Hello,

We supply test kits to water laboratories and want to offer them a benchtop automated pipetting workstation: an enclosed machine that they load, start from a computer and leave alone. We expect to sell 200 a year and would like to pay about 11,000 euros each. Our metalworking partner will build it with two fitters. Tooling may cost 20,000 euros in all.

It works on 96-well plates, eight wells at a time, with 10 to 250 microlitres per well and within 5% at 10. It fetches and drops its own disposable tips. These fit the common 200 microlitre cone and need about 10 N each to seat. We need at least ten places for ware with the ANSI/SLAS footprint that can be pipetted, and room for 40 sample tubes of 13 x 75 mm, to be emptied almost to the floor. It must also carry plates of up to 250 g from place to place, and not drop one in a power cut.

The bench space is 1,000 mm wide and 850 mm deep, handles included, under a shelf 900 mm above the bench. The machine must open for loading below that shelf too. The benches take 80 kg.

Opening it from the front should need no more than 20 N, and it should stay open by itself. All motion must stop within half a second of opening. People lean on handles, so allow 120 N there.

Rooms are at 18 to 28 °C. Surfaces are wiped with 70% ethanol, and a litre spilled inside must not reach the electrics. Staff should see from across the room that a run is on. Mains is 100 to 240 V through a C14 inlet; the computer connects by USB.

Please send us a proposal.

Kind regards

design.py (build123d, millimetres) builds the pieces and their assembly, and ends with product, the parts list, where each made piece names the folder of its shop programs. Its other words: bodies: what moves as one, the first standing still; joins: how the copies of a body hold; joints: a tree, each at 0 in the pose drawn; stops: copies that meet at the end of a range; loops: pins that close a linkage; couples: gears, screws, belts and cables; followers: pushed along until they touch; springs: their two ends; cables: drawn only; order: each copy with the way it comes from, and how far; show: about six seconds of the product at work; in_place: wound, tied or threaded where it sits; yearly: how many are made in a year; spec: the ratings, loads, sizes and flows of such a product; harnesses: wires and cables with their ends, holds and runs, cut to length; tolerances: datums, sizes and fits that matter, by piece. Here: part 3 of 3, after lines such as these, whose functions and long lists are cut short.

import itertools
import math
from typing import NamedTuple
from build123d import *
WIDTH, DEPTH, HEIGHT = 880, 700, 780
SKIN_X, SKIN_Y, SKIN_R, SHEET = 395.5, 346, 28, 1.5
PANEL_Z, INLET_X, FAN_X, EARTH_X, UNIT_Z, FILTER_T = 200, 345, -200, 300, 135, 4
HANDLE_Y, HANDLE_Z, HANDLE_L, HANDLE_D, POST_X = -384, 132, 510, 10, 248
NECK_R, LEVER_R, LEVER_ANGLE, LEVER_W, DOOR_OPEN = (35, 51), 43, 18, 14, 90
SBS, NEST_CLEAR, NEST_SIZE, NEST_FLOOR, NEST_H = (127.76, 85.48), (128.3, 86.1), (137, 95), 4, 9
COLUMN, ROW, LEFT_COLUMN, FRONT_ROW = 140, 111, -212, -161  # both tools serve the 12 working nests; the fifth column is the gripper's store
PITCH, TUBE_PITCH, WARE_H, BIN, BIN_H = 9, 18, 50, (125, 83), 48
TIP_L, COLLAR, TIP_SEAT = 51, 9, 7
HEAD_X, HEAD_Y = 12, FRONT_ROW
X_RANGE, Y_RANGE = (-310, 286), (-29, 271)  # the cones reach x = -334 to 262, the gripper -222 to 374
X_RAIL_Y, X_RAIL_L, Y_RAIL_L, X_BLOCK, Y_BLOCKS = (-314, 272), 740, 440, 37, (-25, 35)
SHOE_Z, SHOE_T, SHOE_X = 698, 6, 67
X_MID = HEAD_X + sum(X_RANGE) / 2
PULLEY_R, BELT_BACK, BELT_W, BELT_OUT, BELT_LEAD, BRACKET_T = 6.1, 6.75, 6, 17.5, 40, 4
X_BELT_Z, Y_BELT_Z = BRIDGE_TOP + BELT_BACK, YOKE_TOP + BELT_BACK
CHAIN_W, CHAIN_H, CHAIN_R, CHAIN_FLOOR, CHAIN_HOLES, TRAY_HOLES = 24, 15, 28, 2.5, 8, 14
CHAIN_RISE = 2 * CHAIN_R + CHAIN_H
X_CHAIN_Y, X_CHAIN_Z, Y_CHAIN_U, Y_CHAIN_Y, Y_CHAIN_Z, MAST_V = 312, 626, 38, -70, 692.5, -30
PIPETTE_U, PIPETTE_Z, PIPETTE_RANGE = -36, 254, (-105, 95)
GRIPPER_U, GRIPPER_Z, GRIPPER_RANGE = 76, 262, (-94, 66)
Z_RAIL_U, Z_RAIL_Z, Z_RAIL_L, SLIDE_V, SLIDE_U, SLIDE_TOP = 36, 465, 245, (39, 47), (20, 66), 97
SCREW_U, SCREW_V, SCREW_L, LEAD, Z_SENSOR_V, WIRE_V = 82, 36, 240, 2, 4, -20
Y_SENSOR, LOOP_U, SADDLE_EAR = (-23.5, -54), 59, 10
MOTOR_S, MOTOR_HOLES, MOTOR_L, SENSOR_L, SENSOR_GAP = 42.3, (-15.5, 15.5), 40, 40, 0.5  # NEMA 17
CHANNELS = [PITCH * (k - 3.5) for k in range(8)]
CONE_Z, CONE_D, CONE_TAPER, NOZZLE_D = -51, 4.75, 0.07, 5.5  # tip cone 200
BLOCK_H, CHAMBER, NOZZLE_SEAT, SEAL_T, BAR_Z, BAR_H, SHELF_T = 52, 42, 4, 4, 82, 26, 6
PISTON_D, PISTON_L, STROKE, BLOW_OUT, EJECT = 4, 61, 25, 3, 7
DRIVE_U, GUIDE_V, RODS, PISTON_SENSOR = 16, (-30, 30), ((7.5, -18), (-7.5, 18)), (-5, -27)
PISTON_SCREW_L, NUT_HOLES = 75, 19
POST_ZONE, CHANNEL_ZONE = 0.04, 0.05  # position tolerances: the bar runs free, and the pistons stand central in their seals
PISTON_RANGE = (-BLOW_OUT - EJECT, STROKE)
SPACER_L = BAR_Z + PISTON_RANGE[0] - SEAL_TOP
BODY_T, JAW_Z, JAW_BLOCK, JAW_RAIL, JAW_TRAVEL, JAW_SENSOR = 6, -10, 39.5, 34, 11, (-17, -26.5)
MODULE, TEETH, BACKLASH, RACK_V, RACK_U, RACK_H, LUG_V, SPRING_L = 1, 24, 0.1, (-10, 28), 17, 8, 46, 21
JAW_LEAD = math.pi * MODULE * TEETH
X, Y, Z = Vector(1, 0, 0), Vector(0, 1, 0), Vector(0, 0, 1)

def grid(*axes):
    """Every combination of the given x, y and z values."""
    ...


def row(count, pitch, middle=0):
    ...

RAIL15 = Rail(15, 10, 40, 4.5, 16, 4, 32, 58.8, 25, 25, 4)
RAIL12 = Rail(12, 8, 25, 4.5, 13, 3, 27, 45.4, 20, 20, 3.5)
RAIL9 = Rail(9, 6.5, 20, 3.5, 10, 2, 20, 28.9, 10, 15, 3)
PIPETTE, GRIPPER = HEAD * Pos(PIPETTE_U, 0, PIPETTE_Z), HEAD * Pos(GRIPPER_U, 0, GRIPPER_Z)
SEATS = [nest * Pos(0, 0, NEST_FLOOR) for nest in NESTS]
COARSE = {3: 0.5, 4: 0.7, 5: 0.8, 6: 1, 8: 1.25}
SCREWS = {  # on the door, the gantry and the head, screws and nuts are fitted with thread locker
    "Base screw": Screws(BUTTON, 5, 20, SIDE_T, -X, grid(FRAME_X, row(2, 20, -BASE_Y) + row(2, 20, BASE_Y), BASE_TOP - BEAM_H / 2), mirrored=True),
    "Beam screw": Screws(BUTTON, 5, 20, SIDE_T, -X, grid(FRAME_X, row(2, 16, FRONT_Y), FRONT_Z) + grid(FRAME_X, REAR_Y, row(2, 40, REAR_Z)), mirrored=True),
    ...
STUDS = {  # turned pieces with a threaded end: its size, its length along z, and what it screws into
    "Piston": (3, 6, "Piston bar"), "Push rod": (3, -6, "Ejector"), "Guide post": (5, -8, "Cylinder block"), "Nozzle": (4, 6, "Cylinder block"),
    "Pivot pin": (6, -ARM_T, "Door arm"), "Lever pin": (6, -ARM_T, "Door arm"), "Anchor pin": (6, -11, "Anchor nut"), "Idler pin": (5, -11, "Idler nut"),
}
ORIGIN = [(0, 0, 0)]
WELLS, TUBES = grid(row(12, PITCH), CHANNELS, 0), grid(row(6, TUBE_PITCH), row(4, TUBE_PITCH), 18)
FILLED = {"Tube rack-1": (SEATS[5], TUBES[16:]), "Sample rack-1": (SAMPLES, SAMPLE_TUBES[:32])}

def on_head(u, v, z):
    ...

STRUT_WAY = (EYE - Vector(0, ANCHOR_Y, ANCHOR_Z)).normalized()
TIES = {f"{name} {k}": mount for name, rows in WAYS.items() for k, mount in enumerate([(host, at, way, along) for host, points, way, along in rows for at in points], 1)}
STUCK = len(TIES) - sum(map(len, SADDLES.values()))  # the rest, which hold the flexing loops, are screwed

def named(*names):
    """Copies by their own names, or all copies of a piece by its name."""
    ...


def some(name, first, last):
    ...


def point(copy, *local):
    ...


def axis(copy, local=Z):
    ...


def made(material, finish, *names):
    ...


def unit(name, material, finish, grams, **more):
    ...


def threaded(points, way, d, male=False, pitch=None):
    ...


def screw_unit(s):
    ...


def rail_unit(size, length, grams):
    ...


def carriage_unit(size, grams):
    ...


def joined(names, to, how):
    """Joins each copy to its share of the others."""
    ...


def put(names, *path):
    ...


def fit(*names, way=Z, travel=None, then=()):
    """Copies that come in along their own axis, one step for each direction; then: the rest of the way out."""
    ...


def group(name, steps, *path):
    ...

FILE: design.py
def slide(name, on, moves, copy, way, travel, **more):
    return {"name": name, "type": "slide", "on": on, "moves": moves, "at": point(copy, 0, 0, 0), "axis": way, "range": travel, **more}


def hinge(name, on, copy, local=Z, **more):
    return {"name": name, "type": "hinge", "on": on, "moves": name, "at": point(copy, 0, 0, 0), "axis": axis(copy, local), **more}


def drive(name, on, copy, travel):
    return hinge(f"{name} drive", on, copy, range=[360 * mm / LEADS[name] for mm in travel])


def transit_lock(name, on, screw):
    """With the head parked as drawn, it is screwed into the front shoe or the bridge."""
    s = SCREWS[screw]
    return hinge(name, on, f"{screw}-1", -Z, type="screw", pitch=COARSE[s.m], range=[360 * mm / COARSE[s.m] for mm in (s.grip - s.length - 1, s.grip)], comes_out=True)


def stops(joint, travel, moving, low, high):
    return [{"joint": joint, "at": at, "between": [moving, fixed]} for at, fixed in zip(travel, (low, high))]


def held_close(z, inward, **channel):
    """The posts' holes and the channels, which are cut into the face at z in one set-up."""
    posts = grid(DRIVE_U, GUIDE_V, z + inward)
    return {"general": "ISO 2768-mK", "datums": [(DRIVE_U, GUIDE_V[0] / 2, z), *posts],
            "features": [{"at": at, "position": POST_ZONE} for at in posts] + [{"at": at, "position": CHANNEL_ZONE, **channel} for at in grid(0, CHANNELS, z + inward)]}


def act(name, joint, grip, at, by, curve, source="worked"):
    return {"act": name, "joint": joint, "from": curve[0][0], "to": curve[-1][0], "grip": grip, "at": point(grip, *at), "hold": "Deck-1", "by": by, "curve": curve, "source": source}


def move(seconds, **to):
    return {"move": dict((f"{name} drive", 360 * value / LEADS[name]) if name in LEADS else (name, value) for name, value in to.items()), "seconds": seconds}


# Wiring

def coils(name):
    return [f"{name}_{end}" for end in ("B2", "B1", "A1", "A2")]


def end(copy, by, at, out, along=X, **more):
    """Where wires meet a bought unit, in the unit's own coordinates."""
    return {"on": copy, "by": by, "at": point(copy, *at), "out": axis(copy, out), "row": axis(copy, along), **more}


def wires(nets, first, to, pins, size, colours, amps):
    return [[net, f"board.{first + k}", f"{to}.{pin}", f"{size} {colour}", amps] for k, (net, pin, colour) in enumerate(zip(nets, pins, colours.split()))]


def motor_leg(name, copy):
    return {"motor": end(copy, "JST PH 6", (0, -26, 5 - MOTOR_L), -Y)}, wires(coils(name), 1, "motor", (1, 3, 4, 6), "AWG24 flex", "blue red green black", 1.5)


def sensor_leg(net, first, k):
    return {"sensor": end(f"Sensor-{k}", "lead", (0, 0, SENSOR_L), Z, pitch=1.1)}, wires(["+24V", "GND", net], first, "sensor", (1, 2, 3), "AWG26 flex", "brown blue black", 0.02)


def mounts(*hosts):
    return [copy for copy, (host, *_) in zip(TIE_COPIES, TIES.values()) if host in hosts]


def run(*via, **more):
    return {"via": via, **more}


def tied(way):
    """A tied bundle from mount to mount, with more slack where it turns a corner."""
    holds = [name for name in TIES if name.split()[0] == way]
    spans = [(round(math.dist(TIES[a][1], TIES[b][1]) * (1.01 if TIES[a][3] == TIES[b][3] else 1.13)), b) for a, b in zip(holds, holds[1:])]
    return run(holds[0], *itertools.chain(*spans), cover="ties")


def harness(name, socket, legs, *runs, after="Earth nut-1"):
    """From a socket on a board to its legs, each an end and the wires that go there."""
    ends = {"board": dict(zip(("board", "ref", "keyed"), socket))} if socket else {}
    return {"name": name, "after": after, "ends": ends | {key: e for leg, _ in legs for key, e in leg.items()}, "runs": runs,
            "holds": {key: hold for key, hold in HOLDS.items() if any(key in r["via"] for r in runs)}, "wires": [wire for _, leg in legs for wire in leg]}


TIE_COPIES = some("Tie mount", 1, STUCK) + some("Tie saddle", 1, len(TIES) - STUCK)
HOLDS = {
    **{name: {"tie": copy, "at": Vector(at) + way * 6.3, "along": along} for copy, (name, (_, at, way, along)) in zip(TIE_COPIES, TIES.items())},
    "x tray": {"tie": "X tray-1", "at": (X_MID + 14, X_CHAIN_Y, X_CHAIN_Z + 6), "along": -X},
    "shoe": {"tie": "Rear shoe-1", "at": (HEAD_X + 12, X_CHAIN_Y, SHOE_Z - 4), "along": -X},
    "y tray": {"tie": "Y tray-1", "at": (HEAD_X + Y_CHAIN_U, Y_CHAIN_Y + 14, Y_CHAIN_Z + 5), "along": -Y},
    "mast": {"tie": "Chain mast-1", "at": on_head(Y_CHAIN_U, MAST_V + 12, Y_CHAIN_Z + CHAIN_RISE - 3), "along": -Y},
    "mains": {"at": (EARTH_X, 298, UNIT_Z), "along": X},
    **{f"lift {k}": {"at": on_head(side * (SCREW_U + 4), WIRE_V, 700), "along": Z} for k, side in ((1, -1), (2, 1))},
}
LINK = ["+24V", "GND", "LINK_A", "LINK_B", "RUN"]  # RUN falls 0.3 s after the door opens and blocks all steps; the motors go on holding
# Each earth nut clamps its ring terminals and a toothed washer, in the gap that is drawn under it
MAINS = ({"inlet": end("Mains inlet-1", "spade 4.8", (0, -10, -24), -Z, Y, pitch=9), "unit": end("Power supply-1", "ferrule", (79.5, -25, 14), X, Y, pitch=9.5),
          "earth": end("Earth stud-1", "ring M4", (0, 0, SHEET), -Y, Z)},
         [["L", "inlet.1", "unit.1", "0.75 mm2 brown", 1.7], ["N", "inlet.2", "unit.2", "0.75 mm2 blue", 1.7],
          ["PE", "inlet.3", "earth.1", "0.75 mm2 green-yellow"], ["PE", "earth.1", "unit.3", "0.75 mm2 green-yellow"],
          ["PE", "earth.1", "unit.4", "0.75 mm2 green-yellow"]])  # to the supply's second minus terminal: the 24 V side is earthed
BONDING = ({name: end(f"Earth stud-{k}", "ring M4", (0, 0, SHEET), -X, Z) for k, name in enumerate(("panel", "cover", "wall"), 2)},
           [["PE", "panel.1", f"{to}.1", "0.75 mm2 green-yellow"] for to in ("cover", "wall")])  # the wall earths the frame: the coats are masked at studs and screws
SUPPLY = {"unit": end("Power supply-1", "ferrule", (79.5, 25, 14), X, -Y, pitch=9.5)}, wires(["VIN", "GND"], 1, "unit", (1, 2), "AWG18", "red black", 4)
FAN = {"fan": end("Fan-1", "lead", (30, -15, 20), X, Y, pitch=1.1)}, wires(LINK, 1, "fan", (1, 2), "AWG26", "red black", 0.1)
TO_HEAD = {"head": {"board": "Head board-1", "ref": "J1"}}, wires(LINK, 5, "head", (1, 2), "AWG22 flex", "red black", 1.5)
LINK_CABLE = {"kind": "4x0.08 screened robot cable", "d": 3.2, "from": "board", "to": "head",  # two twisted pairs; the screen goes with GND
              "cores": [[net, str(6 + k), str(2 + k), colour, 0.03] for k, (net, colour) in enumerate(zip(LINK[1:], ("brown", "green", "yellow", "white")))]}
TO_LIGHT = {"light": {"board": "Light board-1", "ref": "J1"}}, wires(["+24V", "LIGHT"], 4, "light", (1, 2), "AWG26", "red white", 0.1)

STEPPER = "NEMA stepper motor 17, 42 x 40, D shaft 5, 0.42 N m, 1.5 A"
Z_STEPPER = "lead screw stepper motor 17 x 40, Tr8 x 2, 240 long, 1.5 A"
PISTON_STEPPER = f"lead screw stepper motor 17 x 40, Tr8 x 2, {PISTON_SCREW_L} long, 1.5 A"
STRUT = "gas spring 150 N, rod 6, tube 15, stroke 60, 185 between eyes"
INLET = "prewired IEC C14 mains inlet with fuse T2.5 A and two-pole rocker switch, 250 V, snap-in"
FOOT = "rubber foot with stud 48 x 40, M8 x 20, 80 kg"
MOTOR_THREADS = threaded(grid(MOTOR_HOLES, MOTOR_HOLES, 0), -Z * 4.5, 3)
LEADS = {"x": BELT_LEAD, "y": BELT_LEAD, "pipette": LEAD, "gripper": LEAD, "piston": LEAD, "jaw": JAW_LEAD}
PLATE_X = SEATS[9].position.X - GRIPPER.position.X
TIPS_X, _, TIPS_Z = SEATS[6].position + Vector(WELLS[0]) + Z * (WARE_H + COLLAR - TIP_SEAT - CONE_Z) - PIPETTE.position
FRONT = [-Y * 500]
TIP_LIFT = 52
WARE = {"tip rack": ("Tip rack", 10), "plate": ("Microplate-2", 40), "bin": ("Waste bin", 10), "tube": ("Tube-17", 50)}  # and how far it is lifted

product = {
    "name": "Benchtop pipetting workstation",
    "yearly": 200,
    "pieces": {
        **made("cast polyurethane", "#d4d4d6 paint", "Right cover", "Left cover"),
        **made("cast polyurethane", "#3a3a3c paint", "Door frame"),
        **made("PC", "clear", "Door pane"),
        **made("PC", "smoked grey clear", "Side window"),
        **made("acrylic", "#1440e6 plastic", "Light strip"),  # a translucent diffuser, lit from behind
        **made("steel DC01", "#38383a paint", "Fascia"),
        **made("steel DC01", "#232325 paint", "Sill", "Mains panel"),
        **made("aluminium 5052-H32", "#2c2c2e paint", "Roof", "Back cover"),
        **made("aluminium 5052-H32", "#6e6e70 paint", "Rear wall"),
        **made("aluminium 5052-H32", "#c4c4c6 paint", "Head cover"),
        **made("aluminium 5052-H32", "aluminium", "X tray", "Y tray", "Chain mast", "Board holder"),
        **made("aluminium 6061-T6", "black anodised aluminium", "Side plate", "Rear beam", "Door arm", "Pivot block", "Left pivot block"),
        **made("aluminium 6061-T6", "black anodised aluminium", "Deck"),  # precision plate, sold with both faces milled flat
        **made("aluminium 6061-T6", "aluminium", "Base beam", "Front beam", "Cleat", "Nest", "Bridge", "Front shoe", "Rear shoe",
               "X motor bracket", "X idler bracket", "Y motor bracket", "Y idler bracket", "Yoke", "Top plate", "Head plate", "Nut arm",
               "Pipette slide", "Gripper slide", "Cylinder block", "Motor shelf", "Piston bar", "Ejector", "Gripper body"),
        **made("stainless steel 303", "stainless steel", "Pivot pin", "Lever pin", "Anchor pin", "Idler pin", "Guide post", "Piston", "Push rod", "Rack"),
        **made("stainless steel 304", "stainless steel", "Handle", "Handle post", "Nozzle", "Ejector sleeve", "Finger", "Ejector spring"),
        **made("stainless spring steel 301", "stainless steel", "Jaw spring"),
        **made("acetal (POM)", "black plastic", "Sample rack", "Seal plate"),
        **made("brass C360", "brass", "Pinion"),
        **made("rubber EPDM", "black rubber", "Finger pad"),
        **made("rubber PU", "black rubber", "Stop pad"),
        **made("PP", "black plastic", "Waste bin"),
        **made("FR4", "green plastic", "Main board", "Head board", "Light board"),
        **{name: screw_unit(s) for name, s in SCREWS.items()},
        **{name: {"bought": size} for name, size in {
            "Cover insert": "INSERT M4x8", "Door insert": "INSERT M4x8", "Fascia nut": "ISO4032 M6", "Earth stud": "STUD M4x12",
            "Anchor nut": "ISO4032 M6", "Chain nut": "CLINCH M3", "Earth nut": "ISO4032 M4", "Fan nut": "ISO4032 M4", "Idler nut": "ISO4032 M5", "Sensor nut": "ISO4035 M5x0.5",
            "Main standoff": "STANDOFF M3x8", "Head standoff": "STANDOFF M3x8", "Set screw": "ISO4026 M3x5", "O-ring": "ORING 3.8x1.5", "Nozzle seal": "ORING 3x1",
            "Frame dowel": "ISO2338 6x16", "Rack pin": "ISO2338 6x16", "Wall shim": "ISO7089 M4", "Saddle nut": "CLINCH M3",
            "Lever clip": "DIN6799 5", "Anchor clip": "DIN6799 5", "Idler clip": "DIN6799 5", "Rod clip": "DIN6799 3.2"}.items()},
        "Foot": unit(FOOT, "rubber", "black rubber", 70),
        "Foot stud": unit(FOOT, "zinc steel", "zinc steel", 8, threads=threaded(ORIGIN, Z * 20, 8, True)),
        "Fascia stud": unit("weld stud M6 x 50, ISO 13918 PT", "mild steel S235", "steel", 11, threads=threaded([(0, 0, 2)], Z * 48, 6, True)),
        "Door buffer": unit("rubber stem buffer, head 8 x 2, stem 4", "rubber", "black rubber", 0.3),
        "Bumper": unit("rubber U profile 10 x 10 for a 4 mm edge, 10 long", "rubber", "black rubber", 1),
        "Deck seal": unit("silicone strip 3 x 10, joined to a frame 846 x 608.5", "silicone", "black rubber", 100),
        "Pivot bush": unit("flanged wrapped bush, PTFE lined, 10 x 12 x 17", "bronze", "bronze", 6),
        "Handle spacer": unit("spacer sleeve 4.3 x 8 x 5, stainless", "stainless steel 304", "stainless steel", 1.4),
        "Handle washer": unit("penny washer 4.3 x 15 x 1, stainless", "stainless steel 304", "stainless steel", 1.3),
        "Strut tube": unit(STRUT, "mild steel S235", "black paint", 53),
        "Strut rod": unit(STRUT, "steel C35", "chrome", 27),
        "Power supply": unit("enclosed power supply 100-240 V to 24 V 150 W, 159 x 97 x 30, with terminal cover", "aluminium", "aluminium", 480, threads=threaded(grid(row(2, 117), row(2, 77), 0), Z * 3, 3)),
        "Mains inlet": unit(INLET, "pa6", "black plastic", 27),
        "Rocker": unit(INLET, "pc", "red plastic", 1.5),
        "Fan": unit("axial fan 60 x 60 x 25, 24 V 2 W, 38 m3/h", "pbt", "black plastic", 55),
        "Fan filter": unit("inlet filter for a 60 mm fan, with washable foam mat", "pa6", "black plastic", 7),
        "Sensor": unit("inductive sensor M5 x 0.5 x 40, flush, 1 mm on all metals, NPN 24 V, with lead", "stainless steel", "stainless steel", 6, threads=threaded(ORIGIN, Z * SENSOR_L, 5, True, 0.5)),
        "X rail": rail_unit(RAIL15, X_RAIL_L, 784), "X carriage": carriage_unit(RAIL15, 92),
        "Y rail": rail_unit(RAIL15, Y_RAIL_L, 466), "Y carriage": carriage_unit(RAIL15, 92),
        "Z rail": rail_unit(RAIL12, Z_RAIL_L, 159), "Z carriage": carriage_unit(RAIL12, 54),
        "Jaw rail": rail_unit(RAIL9, 40, 15), "Jaw carriage": carriage_unit(RAIL9, 16),
        "Motor": unit(STEPPER, "laminated steel", "black paint", 280, threads=MOTOR_THREADS),
        "Motor shaft": unit(STEPPER, "stainless steel 303", "ground steel", 8),
        "Z motor": unit(Z_STEPPER, "laminated steel", "black paint", 280, threads=MOTOR_THREADS),
        "Z lead screw": unit(Z_STEPPER, "stainless steel 304", "steel", 85, threads=threaded([(0, 0, 3)], Z * (SCREW_L - 3), 8, True, LEAD)),
        "Piston motor": unit(PISTON_STEPPER, "laminated steel", "black paint", 280, threads=MOTOR_THREADS),
        "Piston lead screw": unit(PISTON_STEPPER, "stainless steel 304", "steel", 28, threads=threaded([(0, 0, 3)], Z * (PISTON_SCREW_L - 3), 8, True, LEAD)),
        "Lead nut": unit("flanged lead screw nut Tr8 x 2", "brass", "brass", 14, threads=threaded([(0, 0, -3.5)], Z * 13.5, 8, pitch=LEAD)),
        "Metering nut": unit("anti-backlash flanged lead screw nut Tr8 x 2, spring preload 25 N", "brass", "brass", 26, threads=threaded([(0, 0, -3.5)], Z * 28.5, 8, pitch=LEAD)),
        "Pulley": unit("GT2 timing pulley with one set screw, 20 teeth, bore 5", "aluminium 6061", "aluminium", 6, threads=threaded([(0, 8, -7)], -Y * 5.5, 3)),
        "Idler": unit("idler pulley GT2, 20 teeth, with ball bearings, bore 6", "aluminium 6061", "aluminium", 6),
        "X belt": unit("timing belt GT2, 6 wide, endless, 1600 long", "rubber", "black rubber", 11, flexible=True),
        "Y belt": unit("timing belt GT2, 6 wide, endless, 970 long", "rubber", "black rubber", 7, flexible=True),
        "Belt clamp": unit("toothed clamp plate for GT2 belt, 24 x 20", "aluminium 6061", "aluminium", 6),
        "X chain": unit("drag chain 10 x 15 inside, R 28, travel 596", "pa6 glass filled", "black plastic", 80),
        "Y chain": unit("drag chain 10 x 15 inside, R 28, travel 300", "pa6 glass filled", "black plastic", 55),
        "Tie mount": unit("self-adhesive mount for a cable tie, 12 x 12", "pa6", "black plastic", 0.5),
        "Tie saddle": unit("screw-down mount for a cable tie, M3", "pa6", "black plastic", 0.7),
        "Chain end": unit("moving end bracket for drag chain 10 x 15, tapped M3", "zinc steel", "zinc steel", 6, threads=threaded(grid(0, row(2, CHAIN_HOLES), 0), -Z * 3, 3)),
        "Guide bush": unit("wrapped bush, PTFE lined, 8 x 10 x 12", "bronze", "bronze", 2.5),
        "Stop spacer": unit("spacer sleeve 8.2 x 12 x 16", "pa6", "white plastic", 1),
        "Microplate": unit("microplate, 96 wells, black", "PP", "black plastic", 55, prop=True),
        "Tip rack": unit("SBS rack for 96 tips of 200 microlitres", "PP", "black plastic", 70, prop=True),
        "Tip": unit("pipette tip 200 microlitres", "PP", "clear", 0.3, prop=True),
        "Long tip rack": unit("SBS rack for extended tips, every second row filled", "PP", "clear", 95, prop=True),
        "Long tip": unit("pipette tip 200 microlitres, extended, 88 long", "PP", "clear", 0.5, prop=True),
        "Tube rack": unit("SBS rack for 24 tubes 13 x 75", "PP", "black plastic", 150, prop=True),
        "Tube": unit("test tube 13 x 75", "PP", "#a0a2a4 plastic", 3, prop=True),  # translucent
    },
    "bodies": {
        "frame": named("Deck"),
        "door": named("Door frame", "Door pane", "Door insert", "Door buffer", "Door screw", "Handle", "Handle post", "Handle spacer", "Handle washer", "Handle screw",
                      "Door arm", "Pivot pin", "Lever pin", "Lever clip"),
        **{f"strut {part} {k}": [f"Strut {part}-{k}"] for part in ("tube", "rod") for k in (1, 2)},
        "rocker": named("Rocker"), "x lock": named("X lock screw"), "y lock": named("Y lock screw"),
        "x drive": ["Motor shaft-1", "Pulley-1", "Set screw-1"], "x idler": ["Idler-1"],
        "y drive": ["Motor shaft-2", "Pulley-2", "Set screw-2"], "y idler": ["Idler-2"],
        "bridge": named("Bridge", "Front shoe", "Rear shoe", "Shoe screw", "X carriage", "X block screw", "Belt clamp-1", "X clamp screw", "Y rail", "Y rail screw",
                        "Y motor bracket", "Y idler bracket", "Y bracket screw", "Motor-2", "Y motor screw", "Idler pin-2", "Idler clip-2", "Idler nut-2",
                        "Y belt", "Y tray", "Y tray screw", "Y chain", "Y chain screw", *some("Chain nut", 3, 4), "Chain end-1", "X chain end screw", "Bumper-2", "Bumper-4", *mounts("Bridge")),
        "head": named("Top plate", "Head plate", "Head plate screw", "Head cover", "Head cover screw", "Y carriage", "Y block screw", "Yoke", "Yoke screw",
                      "Belt clamp-2", "Y clamp screw", "Chain mast", "Mast screw", "Board holder", "Holder screw", "Head standoff", "Head board", "Head board screw",
                      "Chain end-2", "Y chain end screw", "Holder saddle screw", "Saddle nut",
                      "Z rail", "Z rail screw", "Z stop screw", "Z motor", "Z motor screw", *some("Sensor", 3, 5), *some("Sensor nut", 3, 5), *mounts("Chain mast", "Top plate", "Board holder")),
        "pipette drive": ["Z lead screw-1"], "gripper drive": ["Z lead screw-2"], "piston drive": ["Piston lead screw-1"],
        "pipette": named("Pipette slide", "Z carriage-1", "Pipette block screw", "Nut arm-1", "Pipette arm screw", "Lead nut-1", "Pipette nut screw",
                         "Cylinder block", "Pipette screw", "Nozzle", "Nozzle seal", "O-ring", "Seal plate", "Seal screw", "Guide post", "Stop spacer", "Motor shelf",
                         "Post screw", "Piston motor", "Piston motor screw", "Sensor-6", "Sensor nut-6", "Ejector spring", "Slide saddle screw-1", *mounts("Pipette slide")),
        "pistons": named("Piston bar", "Piston", "Guide bush", "Metering nut-1", "Piston nut screw"),
        "ejector": named("Ejector", "Ejector sleeve", "Push rod", "Rod clip"),
        "gripper": named("Gripper slide", "Z carriage-2", "Gripper block screw", "Nut arm-2", "Gripper arm screw", "Lead nut-2", "Gripper nut screw", "Gripper body",
                         "Gripper screw", "Motor-3", "Jaw motor screw", "Jaw rail", "Jaw rail screw", "Spring guide screw", "Jaw spring", "Sensor-7", "Sensor nut-7",
                         *some("Slide saddle screw", 2, 3), *mounts("Gripper slide")),
        "jaw drive": ["Motor shaft-3", "Pinion-1", "Set screw-3"],
        **{f"jaw {k}": [f"{name}-{k}" for name in ("Finger", "Finger pad", "Rack", "Jaw carriage")] + some("Finger screw", 4 * k - 3, 4 * k) + some("Rack screw", 2 * k - 1, 2 * k) for k in (1, 2)},
        "tips": named("Tip"), **{name: named(piece) for name, (piece, _) in WARE.items()},
    },
    "joins": [
        *joined("Side window", ["Right cover", "Left cover"], "glue"), *joined("Door pane", ["Door frame"], "glue"), *joined("Door buffer", ["Door frame"], "glue"),
        *joined("Cover insert", ["Right cover", "Left cover"], "glue"), *joined("Door insert", ["Door frame"], "glue"),  # epoxy on the knurl, as the castings don't melt
        *joined("Light strip", ["Fascia"], "glue"), *joined("Light board", ["Fascia"], "glue"),  # elastic adhesive tape
        *joined("Fascia stud", ["Fascia"], "weld"),  # stud welds
        *joined("Main standoff", ["Rear wall"], "press"), *joined("Head standoff", ["Board holder"], "press"),
        *joined("Earth stud", ["Mains panel", "Mains panel", "Back cover", "Rear wall"], "press"), *joined("Chain nut", ["X tray", "Y tray"], "press"),
        *joined("Mains inlet", ["Mains panel"], "snap"), *joined("Guide bush", ["Piston bar"], "press"),
        *joined("Pivot bush", ["Pivot block", "Left pivot block"], "press"), *joined("Stop pad", ["Pivot block", "Left pivot block"], "glue"),
        *joined("Frame dowel", ["Front beam", "Rear beam"], "press"), *joined("Rack pin", ["Deck"], "press"), *joined("Saddle nut", ["Board holder"], "press"),
        *joined("Bumper", ["X motor bracket", "Y idler bracket", "X idler bracket", "Y motor bracket"], "glue"),
        *joined("Deck seal", ["Deck"], "glue"), *joined("Nest", ["Deck"], "glue"),  # bedded in silicone sealant, as are the screws in the deck, so that nothing wicks under
        *[join for name in ("Pivot pin", "Lever pin", "Guide post", "Piston", "Push rod") for join in joined(name, [STUDS[name][2]], "glue")],  # thread locker
        *joined("Ejector sleeve", ["Ejector"], "glue"), *joined("Finger pad", ["Finger"], "glue"),
        *joined("Tie mount", [f"{host}-1" for host, *_ in TIES.values()][:STUCK], "glue"),  # their own adhesive pads
        ["Sample rack-1", "Deck-1", "rests"], ["Tube rack-1", "Nest-6", "rests"], ["Microplate-1", "Nest-8", "rests"],
        ["Long tip rack-1", "Nest-11", "rests"], *joined("Long tip", ["Long tip rack"], "rests"),
        *[join for join in joined("Tube", [rack for rack, (_, tubes) in FILLED.items() for _ in tubes], "rests") if join[0] != WARE["tube"][0]],
    ],
    "joints": [
        hinge("door", "frame", "Pivot pin-2", range=(0, DOOR_OPEN)),
        *[hinge(f"strut tube {k}", "frame", f"Strut tube-{k}", X) for k in (1, 2)],
        *[slide(f"strut rod {k}", f"strut tube {k}", f"strut rod {k}", f"Strut rod-{k}", STRUT_WAY, (-15, 44)) for k in (1, 2)],
        hinge("rocker", "frame", "Rocker-1", Y, range=(0, 18), holds_by=["Rocker-1", "Mains inlet-1"]),  # by the switch's own spring
        drive("x", "frame", "Pulley-1", X_RANGE), hinge("x idler", "frame", "Idler-1"),
        slide("x", "frame", "bridge", "X carriage-2", X, X_RANGE),
        drive("y", "bridge", "Pulley-2", Y_RANGE), hinge("y idler", "bridge", "Idler-2"),
        slide("y", "bridge", "head", "Y carriage-1", Y, Y_RANGE),
        transit_lock("x lock", "frame", "X lock screw"), transit_lock("y lock", "head", "Y lock screw"),
        drive("pipette", "head", "Z lead screw-1", PIPETTE_RANGE), slide("pipette z", "head", "pipette", "Z carriage-1", Z, PIPETTE_RANGE),
        drive("gripper", "head", "Z lead screw-2", GRIPPER_RANGE), slide("gripper z", "head", "gripper", "Z carriage-2", Z, GRIPPER_RANGE),
        drive("piston", "pipette", "Piston lead screw-1", PISTON_RANGE), slide("pistons", "pipette", "pistons", "Guide bush-1", Z, PISTON_RANGE),
        slide("ejector", "pipette", "ejector", "Push rod-1", Z, (-EJECT, 0)),
        drive("jaw", "gripper", "Motor shaft-3", (0, JAW_TRAVEL)),
        slide("jaw 1", "gripper", "jaw 1", "Jaw carriage-1", -Y, (0, JAW_TRAVEL)), slide("jaw 2", "gripper", "jaw 2", "Jaw carriage-2", Y, (0, JAW_TRAVEL)),
        *[slide(name, "frame", name, named(piece)[0], Z, (0, lift), loose=True, after={"door": DOOR_OPEN}) for name, (piece, lift) in WARE.items()],
        slide("tips", "tip rack", "tips", "Tip-1", Z, (0, TIP_LIFT), loose=True),
    ],
    "stops": [
        {"joint": "door", "at": 0, "between": ["Door buffer-1", "Sill-1"]},
        {"joint": "door", "at": DOOR_OPEN, "between": ["Door arm-1", "Stop pad-1"]},
        *stops("x", X_RANGE, "Rear shoe-1", "Bumper-1", "Bumper-3"),
        *stops("y", Y_RANGE, "Yoke-1", "Bumper-2", "Bumper-4"),
        *stops("pipette z", PIPETTE_RANGE, "Nut arm-1", "Z stop screw-1", "Z stop screw-2"),
        *stops("gripper z", GRIPPER_RANGE, "Nut arm-2", "Z stop screw-3", "Z stop screw-4"),
        *stops("pistons", PISTON_RANGE, "Piston bar-1", "Stop spacer-1", "Motor shelf-1"),
        *[{"joint": f"jaw {k}", "at": at, "between": [f"{name}-{k}", "Gripper body-1"]} for k in (1, 2) for at, name in ((0, "Finger"), (JAW_TRAVEL, "Rack"))],
    ],
    "loops": [{"between": [f"strut rod {k}", "door"], "at": point(f"Strut rod-{k}", 0, 0, 0), "axis": X} for k in (1, 2)],
    "couples": [
        *[{"follows": f"{a} idler", "drive": f"{a} drive", "between": [f"Idler-{k}", f"Pulley-{k}"], "belt": f"{a.upper()} belt-1"} for k, a in enumerate("xy", 1)],
        *[{"follows": a, "drive": f"{a} drive", "ratio": BELT_LEAD / 360, "between": [f"Belt clamp-{k}", f"Pulley-{k}"], "belt": f"{a.upper()} belt-1"} for k, a in enumerate("xy", 1)],
        {"follows": "pipette z", "drive": "pipette drive", "ratio": LEAD / 360, "between": ["Lead nut-1", "Z lead screw-1"]},
        {"follows": "gripper z", "drive": "gripper drive", "ratio": LEAD / 360, "between": ["Lead nut-2", "Z lead screw-2"]},
        {"follows": "pistons", "drive": "piston drive", "ratio": LEAD / 360, "between": ["Metering nut-1", "Piston lead screw-1"]},
        *[{"follows": f"jaw {k}", "drive": "jaw drive", "ratio": JAW_LEAD / 360, "between": [f"Rack-{k}", "Pinion-1"]} for k in (1, 2)],
    ],
    "followers": [{"joint": "ejector", "between": ["Push rod-1", "Piston bar-1"], "toward": 1}],  # the bar meets both rods
    "springs": [{"copy": copy, "from": [fixed, point(copy, 0, 0, 0)], "to": [moving, point(copy, 0, 0, length)]} for k in (1, 2)
                for copy, fixed, moving, length in ((f"Ejector spring-{k}", "pipette", "ejector", SPACER_L), (f"Jaw spring-{k}", "gripper", f"jaw {k}", SPRING_L))],
    "order": [
        *put("Base beam"), *put("Side plate-1", X * 30), *put("Side plate-2", -X * 30), *fit("Base screw"),

        *[step for k, beam in ((1, "Front beam"), (2, "Rear beam"))
          for step in group(f"beam {k}", put(beam) + put(f"X rail-{k}", Z * 20) + fit(*named("X rail screw")[k - 1::2]) + put(f"X carriage-{k}", -X * 450) + put(f"X carriage-{k + 2}", X * 450), Z * 160)],
        *fit("Beam screw"), *fit("Frame dowel", travel=20),
        *group("bridge", put("Bridge") + put("Y rail", -Z * 20) + fit("Y rail screw") + put("Y carriage-1", -Y * 200) + put("Y carriage-2", Y * 450)
               + put("Front shoe, Rear shoe", -Z * 20) + fit("Shoe screw")
               + group("y motor", put("Y motor bracket") + put("Motor-2, Motor shaft-2", -X * 30) + fit("Y motor screw") + fit("Pulley-2", "Set screw-2", travel=25), -X * 40)
               + put("Y idler bracket", -X * 20) + fit("Y bracket screw", "Idler pin-2", "Idler nut-2", "Idler-2") + fit("Idler clip-2", way=-X)
               + [{"put": ["Y belt-1"], "in_place": "wound"}]
               + group("y tray", put("Y tray") + fit(*some("Chain nut", 3, 4)), X * 40) + fit("Y tray screw") + put("Y chain", X * 40) + fit("Y chain screw", travel=25, then=[X * 40]), Z * 100),
        *fit("X block screw"),
        *group("x motor", put("X motor bracket") + put("Motor-1, Motor shaft-1", Y * 30) + fit("X motor screw") + fit("Pulley-1", "Set screw-1", travel=25)
               + fit("Sensor-2", "Sensor nut-2", travel=45), Y * 100),
        *put("X idler bracket", Y * 80), *fit("Bumper", travel=10), *fit("X bracket screw", "Idler pin-1", "Idler nut-1", "Idler-1"), *fit("Idler clip-1", way=-X),
        {"put": ["X belt-1"], "in_place": "wound"}, *put("Belt clamp-1", Z * 2, -Y * 25, Z * 60), *fit("X clamp screw"),
        *group("x tray", put("X tray") + fit(*some("Chain nut", 1, 2)), Y * 80), *fit("X tray screw"), *put("X chain", Y * 60), *fit("X chain screw", travel=25, then=[Y * 60]),
        *put("Chain end-1", X * 50), *fit("X chain end screw"),
        *group("head", put("Head plate") + put("Z rail", -Y * 20) + fit("Z rail screw") + put("Z carriage", Z * 260)
               + group("pipette", put("Cylinder block") + put("Nozzle seal", -Z * 10) + put("Nozzle", -Z * 15) + put("O-ring", Z * 10) + put("Seal plate", Z * 10) + fit("Seal screw", "Guide post")
                       + put("Stop spacer", Z * 90) + group("ejector", put("Ejector") + put("Ejector sleeve", -Z * 15) + fit("Push rod"), -Z * 140)
                       + put("Ejector spring", Z * 80) + put("Rod clip", -X * 25)
                       + group("pistons", put("Piston bar") + put("Guide bush-1, Guide bush-3", -Z * 20) + put("Guide bush-2, Guide bush-4", Z * 20)
                               + put("Metering nut", -Z * 30) + fit("Piston nut screw") + put("Piston", -Z * 10), Z * 120)
                       + group("piston motor", put("Motor shelf") + put("Piston motor, Piston lead screw", Z * 80) + fit("Piston motor screw")
                               + fit("Sensor-6", "Sensor nut-6", travel=45), Z * 80)
                       + fit("Post screw") + put("Pipette slide", Y * 20) + fit("Pipette screw"), -Y * 40)
               + group("gripper", put("Gripper body") + put("Motor-3, Motor shaft-3", Z * 30) + fit("Jaw motor screw", "Jaw rail", "Jaw rail screw")
                       + put("Jaw carriage-1", Y * 35) + put("Jaw carriage-2", -Y * 35) + put("Pinion", -Z * 20) + fit("Set screw-3", travel=6)
                       + [step for k in (1, 2) for step in group(f"finger {k}", put(f"Finger-{k}") + fit(f"Finger pad-{k}", way=-Y) + put(f"Rack-{k}", Z * 15)
                                                                 + fit(*some("Rack screw", 2 * k - 1, 2 * k)) + fit(f"Jaw spring-{k}", way=-Z), -Z * 30)]
                       + fit("Finger screw", "Spring guide screw") + fit("Sensor-7", "Sensor nut-7", travel=45) + put("Gripper slide", Z * 50) + fit("Gripper screw"), -Y * 130)
               + fit("Pipette block screw", "Gripper block screw") + put("Nut arm", Z * 130) + fit("Pipette arm screw", "Gripper arm screw", "Z stop screw")
               + put("Lead nut-1, Lead nut-2", -Z * 15) + fit("Pipette nut screw", "Gripper nut screw") + put("Top plate", Z * 20) + fit("Head plate screw")
               + put("Z motor-1, Z lead screw-1", Z * 250) + put("Z motor-2, Z lead screw-2", Z * 250) + fit("Z motor screw")
               + fit(*some("Sensor", 3, 5), *some("Sensor nut", 3, 5), travel=45), -Z * 700),
        *fit("Y block screw", travel=70, then=FRONT), *put("Yoke", -X * 90), *fit("Yoke screw", travel=70, then=FRONT), *put("Belt clamp-2", Z * 2, -X * 25, Z * 50), *fit("Y clamp screw", "X lock screw", "Y lock screw"),
        *put("Chain mast", Z * 100), *fit("Mast screw"), *put("Chain end-2", Y * 50), *fit("Y chain end screw"),
        *group("holder", put("Board holder") + fit("Head standoff", way=-Z) + fit("Saddle nut"), -Z * 12, -Y * 80, -Z * 100, *FRONT), *fit("Holder screw", travel=165, then=FRONT),
        *put("Head board", -Y * 60), *fit("Head board screw", travel=80, then=[-Z * 60, *FRONT]),
        *group("wall", put("Rear wall") + fit("Main standoff", "Earth stud-4", way=-Z) + fit("Power supply", "Supply screw"), Y * 100),
        *put("Wall shim", Y * 30), *fit("Wall foot screw", "Wall head screw"),
        *put("Main board", Z * 20, Y * 90), *fit("Main board screw", travel=25, then=[Y * 90]),
        *fit(*mounts("Rear wall", "Rear beam", "Board holder", "Pipette slide", "Gripper slide"), "Holder saddle screw", "Slide saddle screw"), *fit(*mounts("Top plate"), travel=80, then=FRONT),
        *fit(*mounts("Side plate", "Bridge", "Chain mast"), travel=2, then=[Z * 150]),
        *group("deck", put("Deck") + fit("Rack pin"), -Y * 620), *fit("Deck screw"), *put("Nest", Z * 15), *fit("Nest screw", travel=30, then=FRONT),
        *put("Cleat-1, Cleat-2", Z * 50), *put("Cleat-3, Cleat-4", Y * 50),
        *fit(*some("Cleat screw", 1, 4), travel=55, then=[Z * 50]), *fit(*some("Cleat screw", 5, 8), travel=55, then=[Y * 60]),
        *put("Sill", -Z * 170), *put("Deck seal", Z * 15, -Y * 620),
        *group("panel", put("Mains panel") + fit(*some("Earth stud", 1, 2), way=-Z) + fit("Fan", "Fan filter", "Fan screw", "Fan nut"), Y * 110), *fit("Sill screw"),
        *[step for k in range(1, 5) for step in put(f"Foot-{k}, Foot stud-{k}", -Z * 25)],
        *put("Mains inlet, Rocker", Y * 30), *fit(*some("Earth nut", 1, 2), "Earth nut-4"),
        *[step for k, side, block in ((1, X, "Pivot block"), (2, -X, "Left pivot block"))
          for step in group(f"hinge {k}", put(block) + put(f"Pivot bush-{k}", -side * 30) + fit(f"Stop pad-{k}"), -Y * 50) + fit(*some("Pivot screw", 3 * k - 2, 3 * k))
          + fit(f"Anchor pin-{k}", travel=60, then=[Z * 150]) + fit(f"Anchor nut-{k}")
          + put(f"Strut tube-{k}, Strut rod-{k}", -side * 50, Z * 150) + fit(f"Anchor clip-{k}", way=-X)
          + group(f"arm {k}", put(f"Door arm-{k}") + fit(f"Pivot pin-{k}", f"Lever pin-{k}"), -side * 40, -Z * 20, *FRONT) + fit(f"Lever clip-{k}", way=-X)],
        *fit("Sensor-1", "Sensor nut-1", travel=45),
        *group("fascia", put("Fascia") + fit("Fascia stud", "Light board") + put("Light strip", Z * 25), -Y * 60), *fit("Fascia nut", travel=45, then=[-Z * 100, *FRONT]),
        *put("Head cover", -Y * 60, -Z * 100, *FRONT), *fit("Head cover screw"),
        *group("right cover", put("Right cover") + put("Side window-1", -X * 50) + fit(*some("Cover insert", 1, 6)), X * 50),
        *group("left cover", put("Left cover") + put("Side window-2", X * 50) + fit(*some("Cover insert", 7, 12)), -X * 50),
        *[step for k, out in enumerate((FRONT, [Y * 100], [Z * 100]) * 2) for step in fit(*some("Cover screw", 2 * k + 1, 2 * k + 2), travel=70, then=out)],
        *put("Sample rack, Tube rack, Tip rack, Long tip rack, Microplate, Waste bin", Z * 15, -X * 30, *FRONT), *put("Tube", Z * 60), *put("Tip, Long tip", Z * 90),
        *group("door", put("Door frame") + fit("Door insert") + fit("Door buffer") + put("Door pane", -Y * 15) + fit("Handle spacer", "Handle washer")
               + group("handle", put("Handle") + fit("Handle post"), -Y * 20) + fit("Handle screw"), -Y * 40),
        *[step for k, side in ((1, X), (3, -X)) for step in fit(*some("Door screw", k, k + 1), travel=90, then=[side * 40, Z * 320])],
        *put("Roof", Z * 60), *fit("Roof screw"), *group("back", put("Back cover") + fit("Earth stud-3", way=-Z) + fit("Earth nut-3"), Y * 30), *fit("Back screw"),
    ],
    "harnesses": [
        harness("Mains", None, [MAINS], run("inlet", 55, "mains"), run("mains", 105, "mains 1", cover="sleeve"), run("mains 1", 48, "unit"), run("mains", 60, "earth")),
        harness("Bonding", None, [BONDING], run("panel", 150, (-350, 295, 210), "cover"), run("panel", 140, (-355, 325, 125), "wall"), after="Earth nut-4"),
        harness("Supply", ("Main board-1", "J1"), [SUPPLY], run("board", 125, "supply 1"), tied("supply"), run("supply 2", 48, "unit")),
        harness("Fan", ("Main board-1", "J5"), [FAN], run("board", 130, "fan")),
        harness("X axis", ("Main board-1", "J2"), [motor_leg("X", "Motor-1"), sensor_leg("X_HOME", 5, 2)],
                run("board", 65, "x 1"), tied("x"), run("x 6", 99, "motor"), run("x 6", 148, (-368, 300, 690), (-355, 332, 712), "sensor")),
        harness("Gantry", ("Main board-1", "J3"), [motor_leg("Y", "Motor-2"), TO_HEAD],
                run("board", 65, "link 1"), tied("link"), run("link 4", 114, (X_MID + 45, X_CHAIN_Y, 628), "x tray"), run("x tray", 468, "shoe", chain=True),
                run("shoe", 85, (HEAD_X + 32, X_CHAIN_Y, 708), "bridge 1"), tied("bridge"), run("bridge 1", 130, (HEAD_X + 21, 244, 742), (HEAD_X - 44, 246, Y_BELT_Z), "motor"),
                run("bridge 3", 95, "y tray"), run("y tray", 330, "mast", chain=True),
                run("mast", 112, on_head(Y_CHAIN_U + 2, 6, 756), on_head(70, 4, 748), "head 1"),
                run("head 1", 108, on_head(85, -20, 690), on_head(87, -24, 670), "head 2", cover="braid"), run("head 2", 55, "head")) | {"cables": [LINK_CABLE]},
        harness("Door and light", ("Main board-1", "J4"), [sensor_leg("DOOR", 1, 1), TO_LIGHT],
                run("board", 65, "door 1"), tied("door"), run("door 12", 75, "sensor"), run("door 12", 100, (408, -325, 742), "light"), after="Fascia nut-1"),
        *[harness(f"Lift {k}", ("Head board-1", ref), [motor_leg(f"Z{k}", f"Z motor-{k}"), sensor_leg(f"Z{k}_HOME", 5, 3 + k)],
                  run("board", length, f"lift {k}", cover="braid"), run(f"lift {k}", 39, "motor"), run(f"lift {k}", 32, "sensor")) for k, ref, length in ((1, "J2", 85), (2, "J5", 88))],
        harness("Y sensor", ("Head board-1", "J6"), [sensor_leg("Y_HOME", 1, 3)], run("board", 40, "sensor")),
        harness("Pipette", ("Head board-1", "J3", "blue label"), [motor_leg("PISTON", "Piston motor-1"), sensor_leg("PISTON_HOME", 5, 6)],
                run("board", 60, "holder 1"), run("holder 1", 320, on_head(-LOOP_U, 9, 330), "pipette 1", cover="braid"),
                run("pipette 1", 56, "motor"), run("pipette 1", 90, "sensor")),
        harness("Gripper", ("Head board-1", "J4", "yellow label"), [motor_leg("JAWS", "Motor-3"), sensor_leg("JAWS_HOME", 5, 7)],
                run("board", 60, "holder 2"), run("holder 2", 270, on_head(LOOP_U, 9, 375), "gripper 1", cover="braid"),
                run("gripper 1", 148, on_head(40, 30, 470), "gripper 2", 85, "motor"), run("gripper 2", 110, "sensor")),
    ],
    "tolerances": {
        "Cylinder block": held_close(BLOCK_H, -1, size="H9"), "Piston bar": held_close(BAR_Z, 1),
        "together": [["Side plate", "Front beam"], ["Side plate", "Rear beam"]],  # the dowel holes are reamed once the frame is squared and screwed
    },
    "spec": {
        "size": [WIDTH, None, HEIGHT], "grams": 70800, "volts": 230, "watts": 150,
        "mates": [["Nest-2", "SBS nest"], ["Cylinder block-1", "pitch 9"], ["Nozzle-1", "tip cone 200"], ["Sample rack-1", "13x75 hole"]],
        "wetted": ["Tip-1", "Long tip-1", "Microplate-1", "Tube-1", "Waste bin-1"], "meets": ["water", "ethanol"], "range_c": [15, 35],
        "work": [{"drive": f"{name} drive", "by": "motor", "out": out, "travel": high - low, "newtons": newtons, "rated": 420 if name == "jaw" else 280}  # the jaws grip at a stand; the rest work while running
                 for name, out, (low, high), newtons in (
            ("x", "x", X_RANGE, 25), ("y", "y", Y_RANGE, 15), ("pipette", "pipette z", PIPETTE_RANGE, 80), ("gripper", "gripper z", GRIPPER_RANGE, 10),
            ("piston", "pistons", PISTON_RANGE, 80), ("jaw", "jaw 1", (0, JAW_TRAVEL), 15))],
        "loads": [{"on": "Cylinder block-1", "newtons": 80, "way": Z}, {"on": "Nest-8", "newtons": 80, "way": -Z}, {"on": "Finger-1", "newtons": 17, "way": Y},
                  {"on": "Handle-1", "newtons": 150, "way": -Z}, {"on": "Roof-1", "newtons": 100, "way": -Z}],
        "acts": [
            act("key press", "rocker", "Rocker-1", (8, 0, 4.8), [["Rocker-1", "Mains inlet-1"], "the switch's own spring"], [[0, 0], [7, 4], [10, -1], [18, 2]], "usual for such a switch"),
            act("door open", "door", "Handle-1", (0, -HANDLE_D / 2, 0), named("Strut tube"), [[0, 10.5], [15, 5], [30, 1], [45, -2], [60, -3], [90, -2]]),
            act("tip rack in nest", "tip rack", "Tip rack-1", (0, -SBS[1] / 2, 40), [["Tip rack-1", "Nest-7"]], [[10, -0.7], [1, -0.7], [0, 2]]),
            act("plate in nest", "plate", "Microplate-2", (0, -41, 10), [["Microplate-2", "Nest-10"]], [[40, -0.5], [1, -0.5], [0, 1.5]]),
            act("tube from hole", "tube", WARE["tube"][0], (0, -6.3, 65), [[WARE["tube"][0], "Sample rack-1"]], [[0, 0], [1, 0.05], [50, 0.03]]),
            act("lift", "bin", "Waste bin-1", (0, -42.2, 42), [], [[0, 0], [1, 0.5], [10, 0.5]]),
            act("door shut", "door", "Handle-1", (0, -HANDLE_D / 2, 0), named("Strut tube"), [[90, 9], [60, 10], [45, 8], [30, 4], [15, -2], [0, -7]]),
        ],
    },
    "show": [
        {"light": True, "seconds": 0.2}, move(0.7, door=DOOR_OPEN), move(0.6, door=0),
        move(0.3, x=PLATE_X / 2, y=2 * ROW), move(0.3, x=PLATE_X, y=ROW), move(0.3, gripper=-92), move(0.2, jaw=9),  # the gripper takes a plate
        move(0.3, gripper=-52, plate=40), move(0.3, gripper=-92, plate=0), move(0.2, jaw=0), move(0.3, gripper=0),
        move(0.5, x=TIPS_X), move(0.3, pipette=TIPS_Z), move(0.3, pipette=TIPS_Z + TIP_LIFT, tips=TIP_LIFT),  # the cones take a row of tips
        move(0.3, piston=STROKE), move(0.3, piston=-BLOW_OUT), move(0.3, pipette=TIPS_Z + 5.5, tips=5.5, piston=-4.5), move(0.2, piston=PISTON_RANGE[0], tips=0),
        move(0.3, pipette=0, piston=0), move(0.3, x=0, y=0),
    ],
}
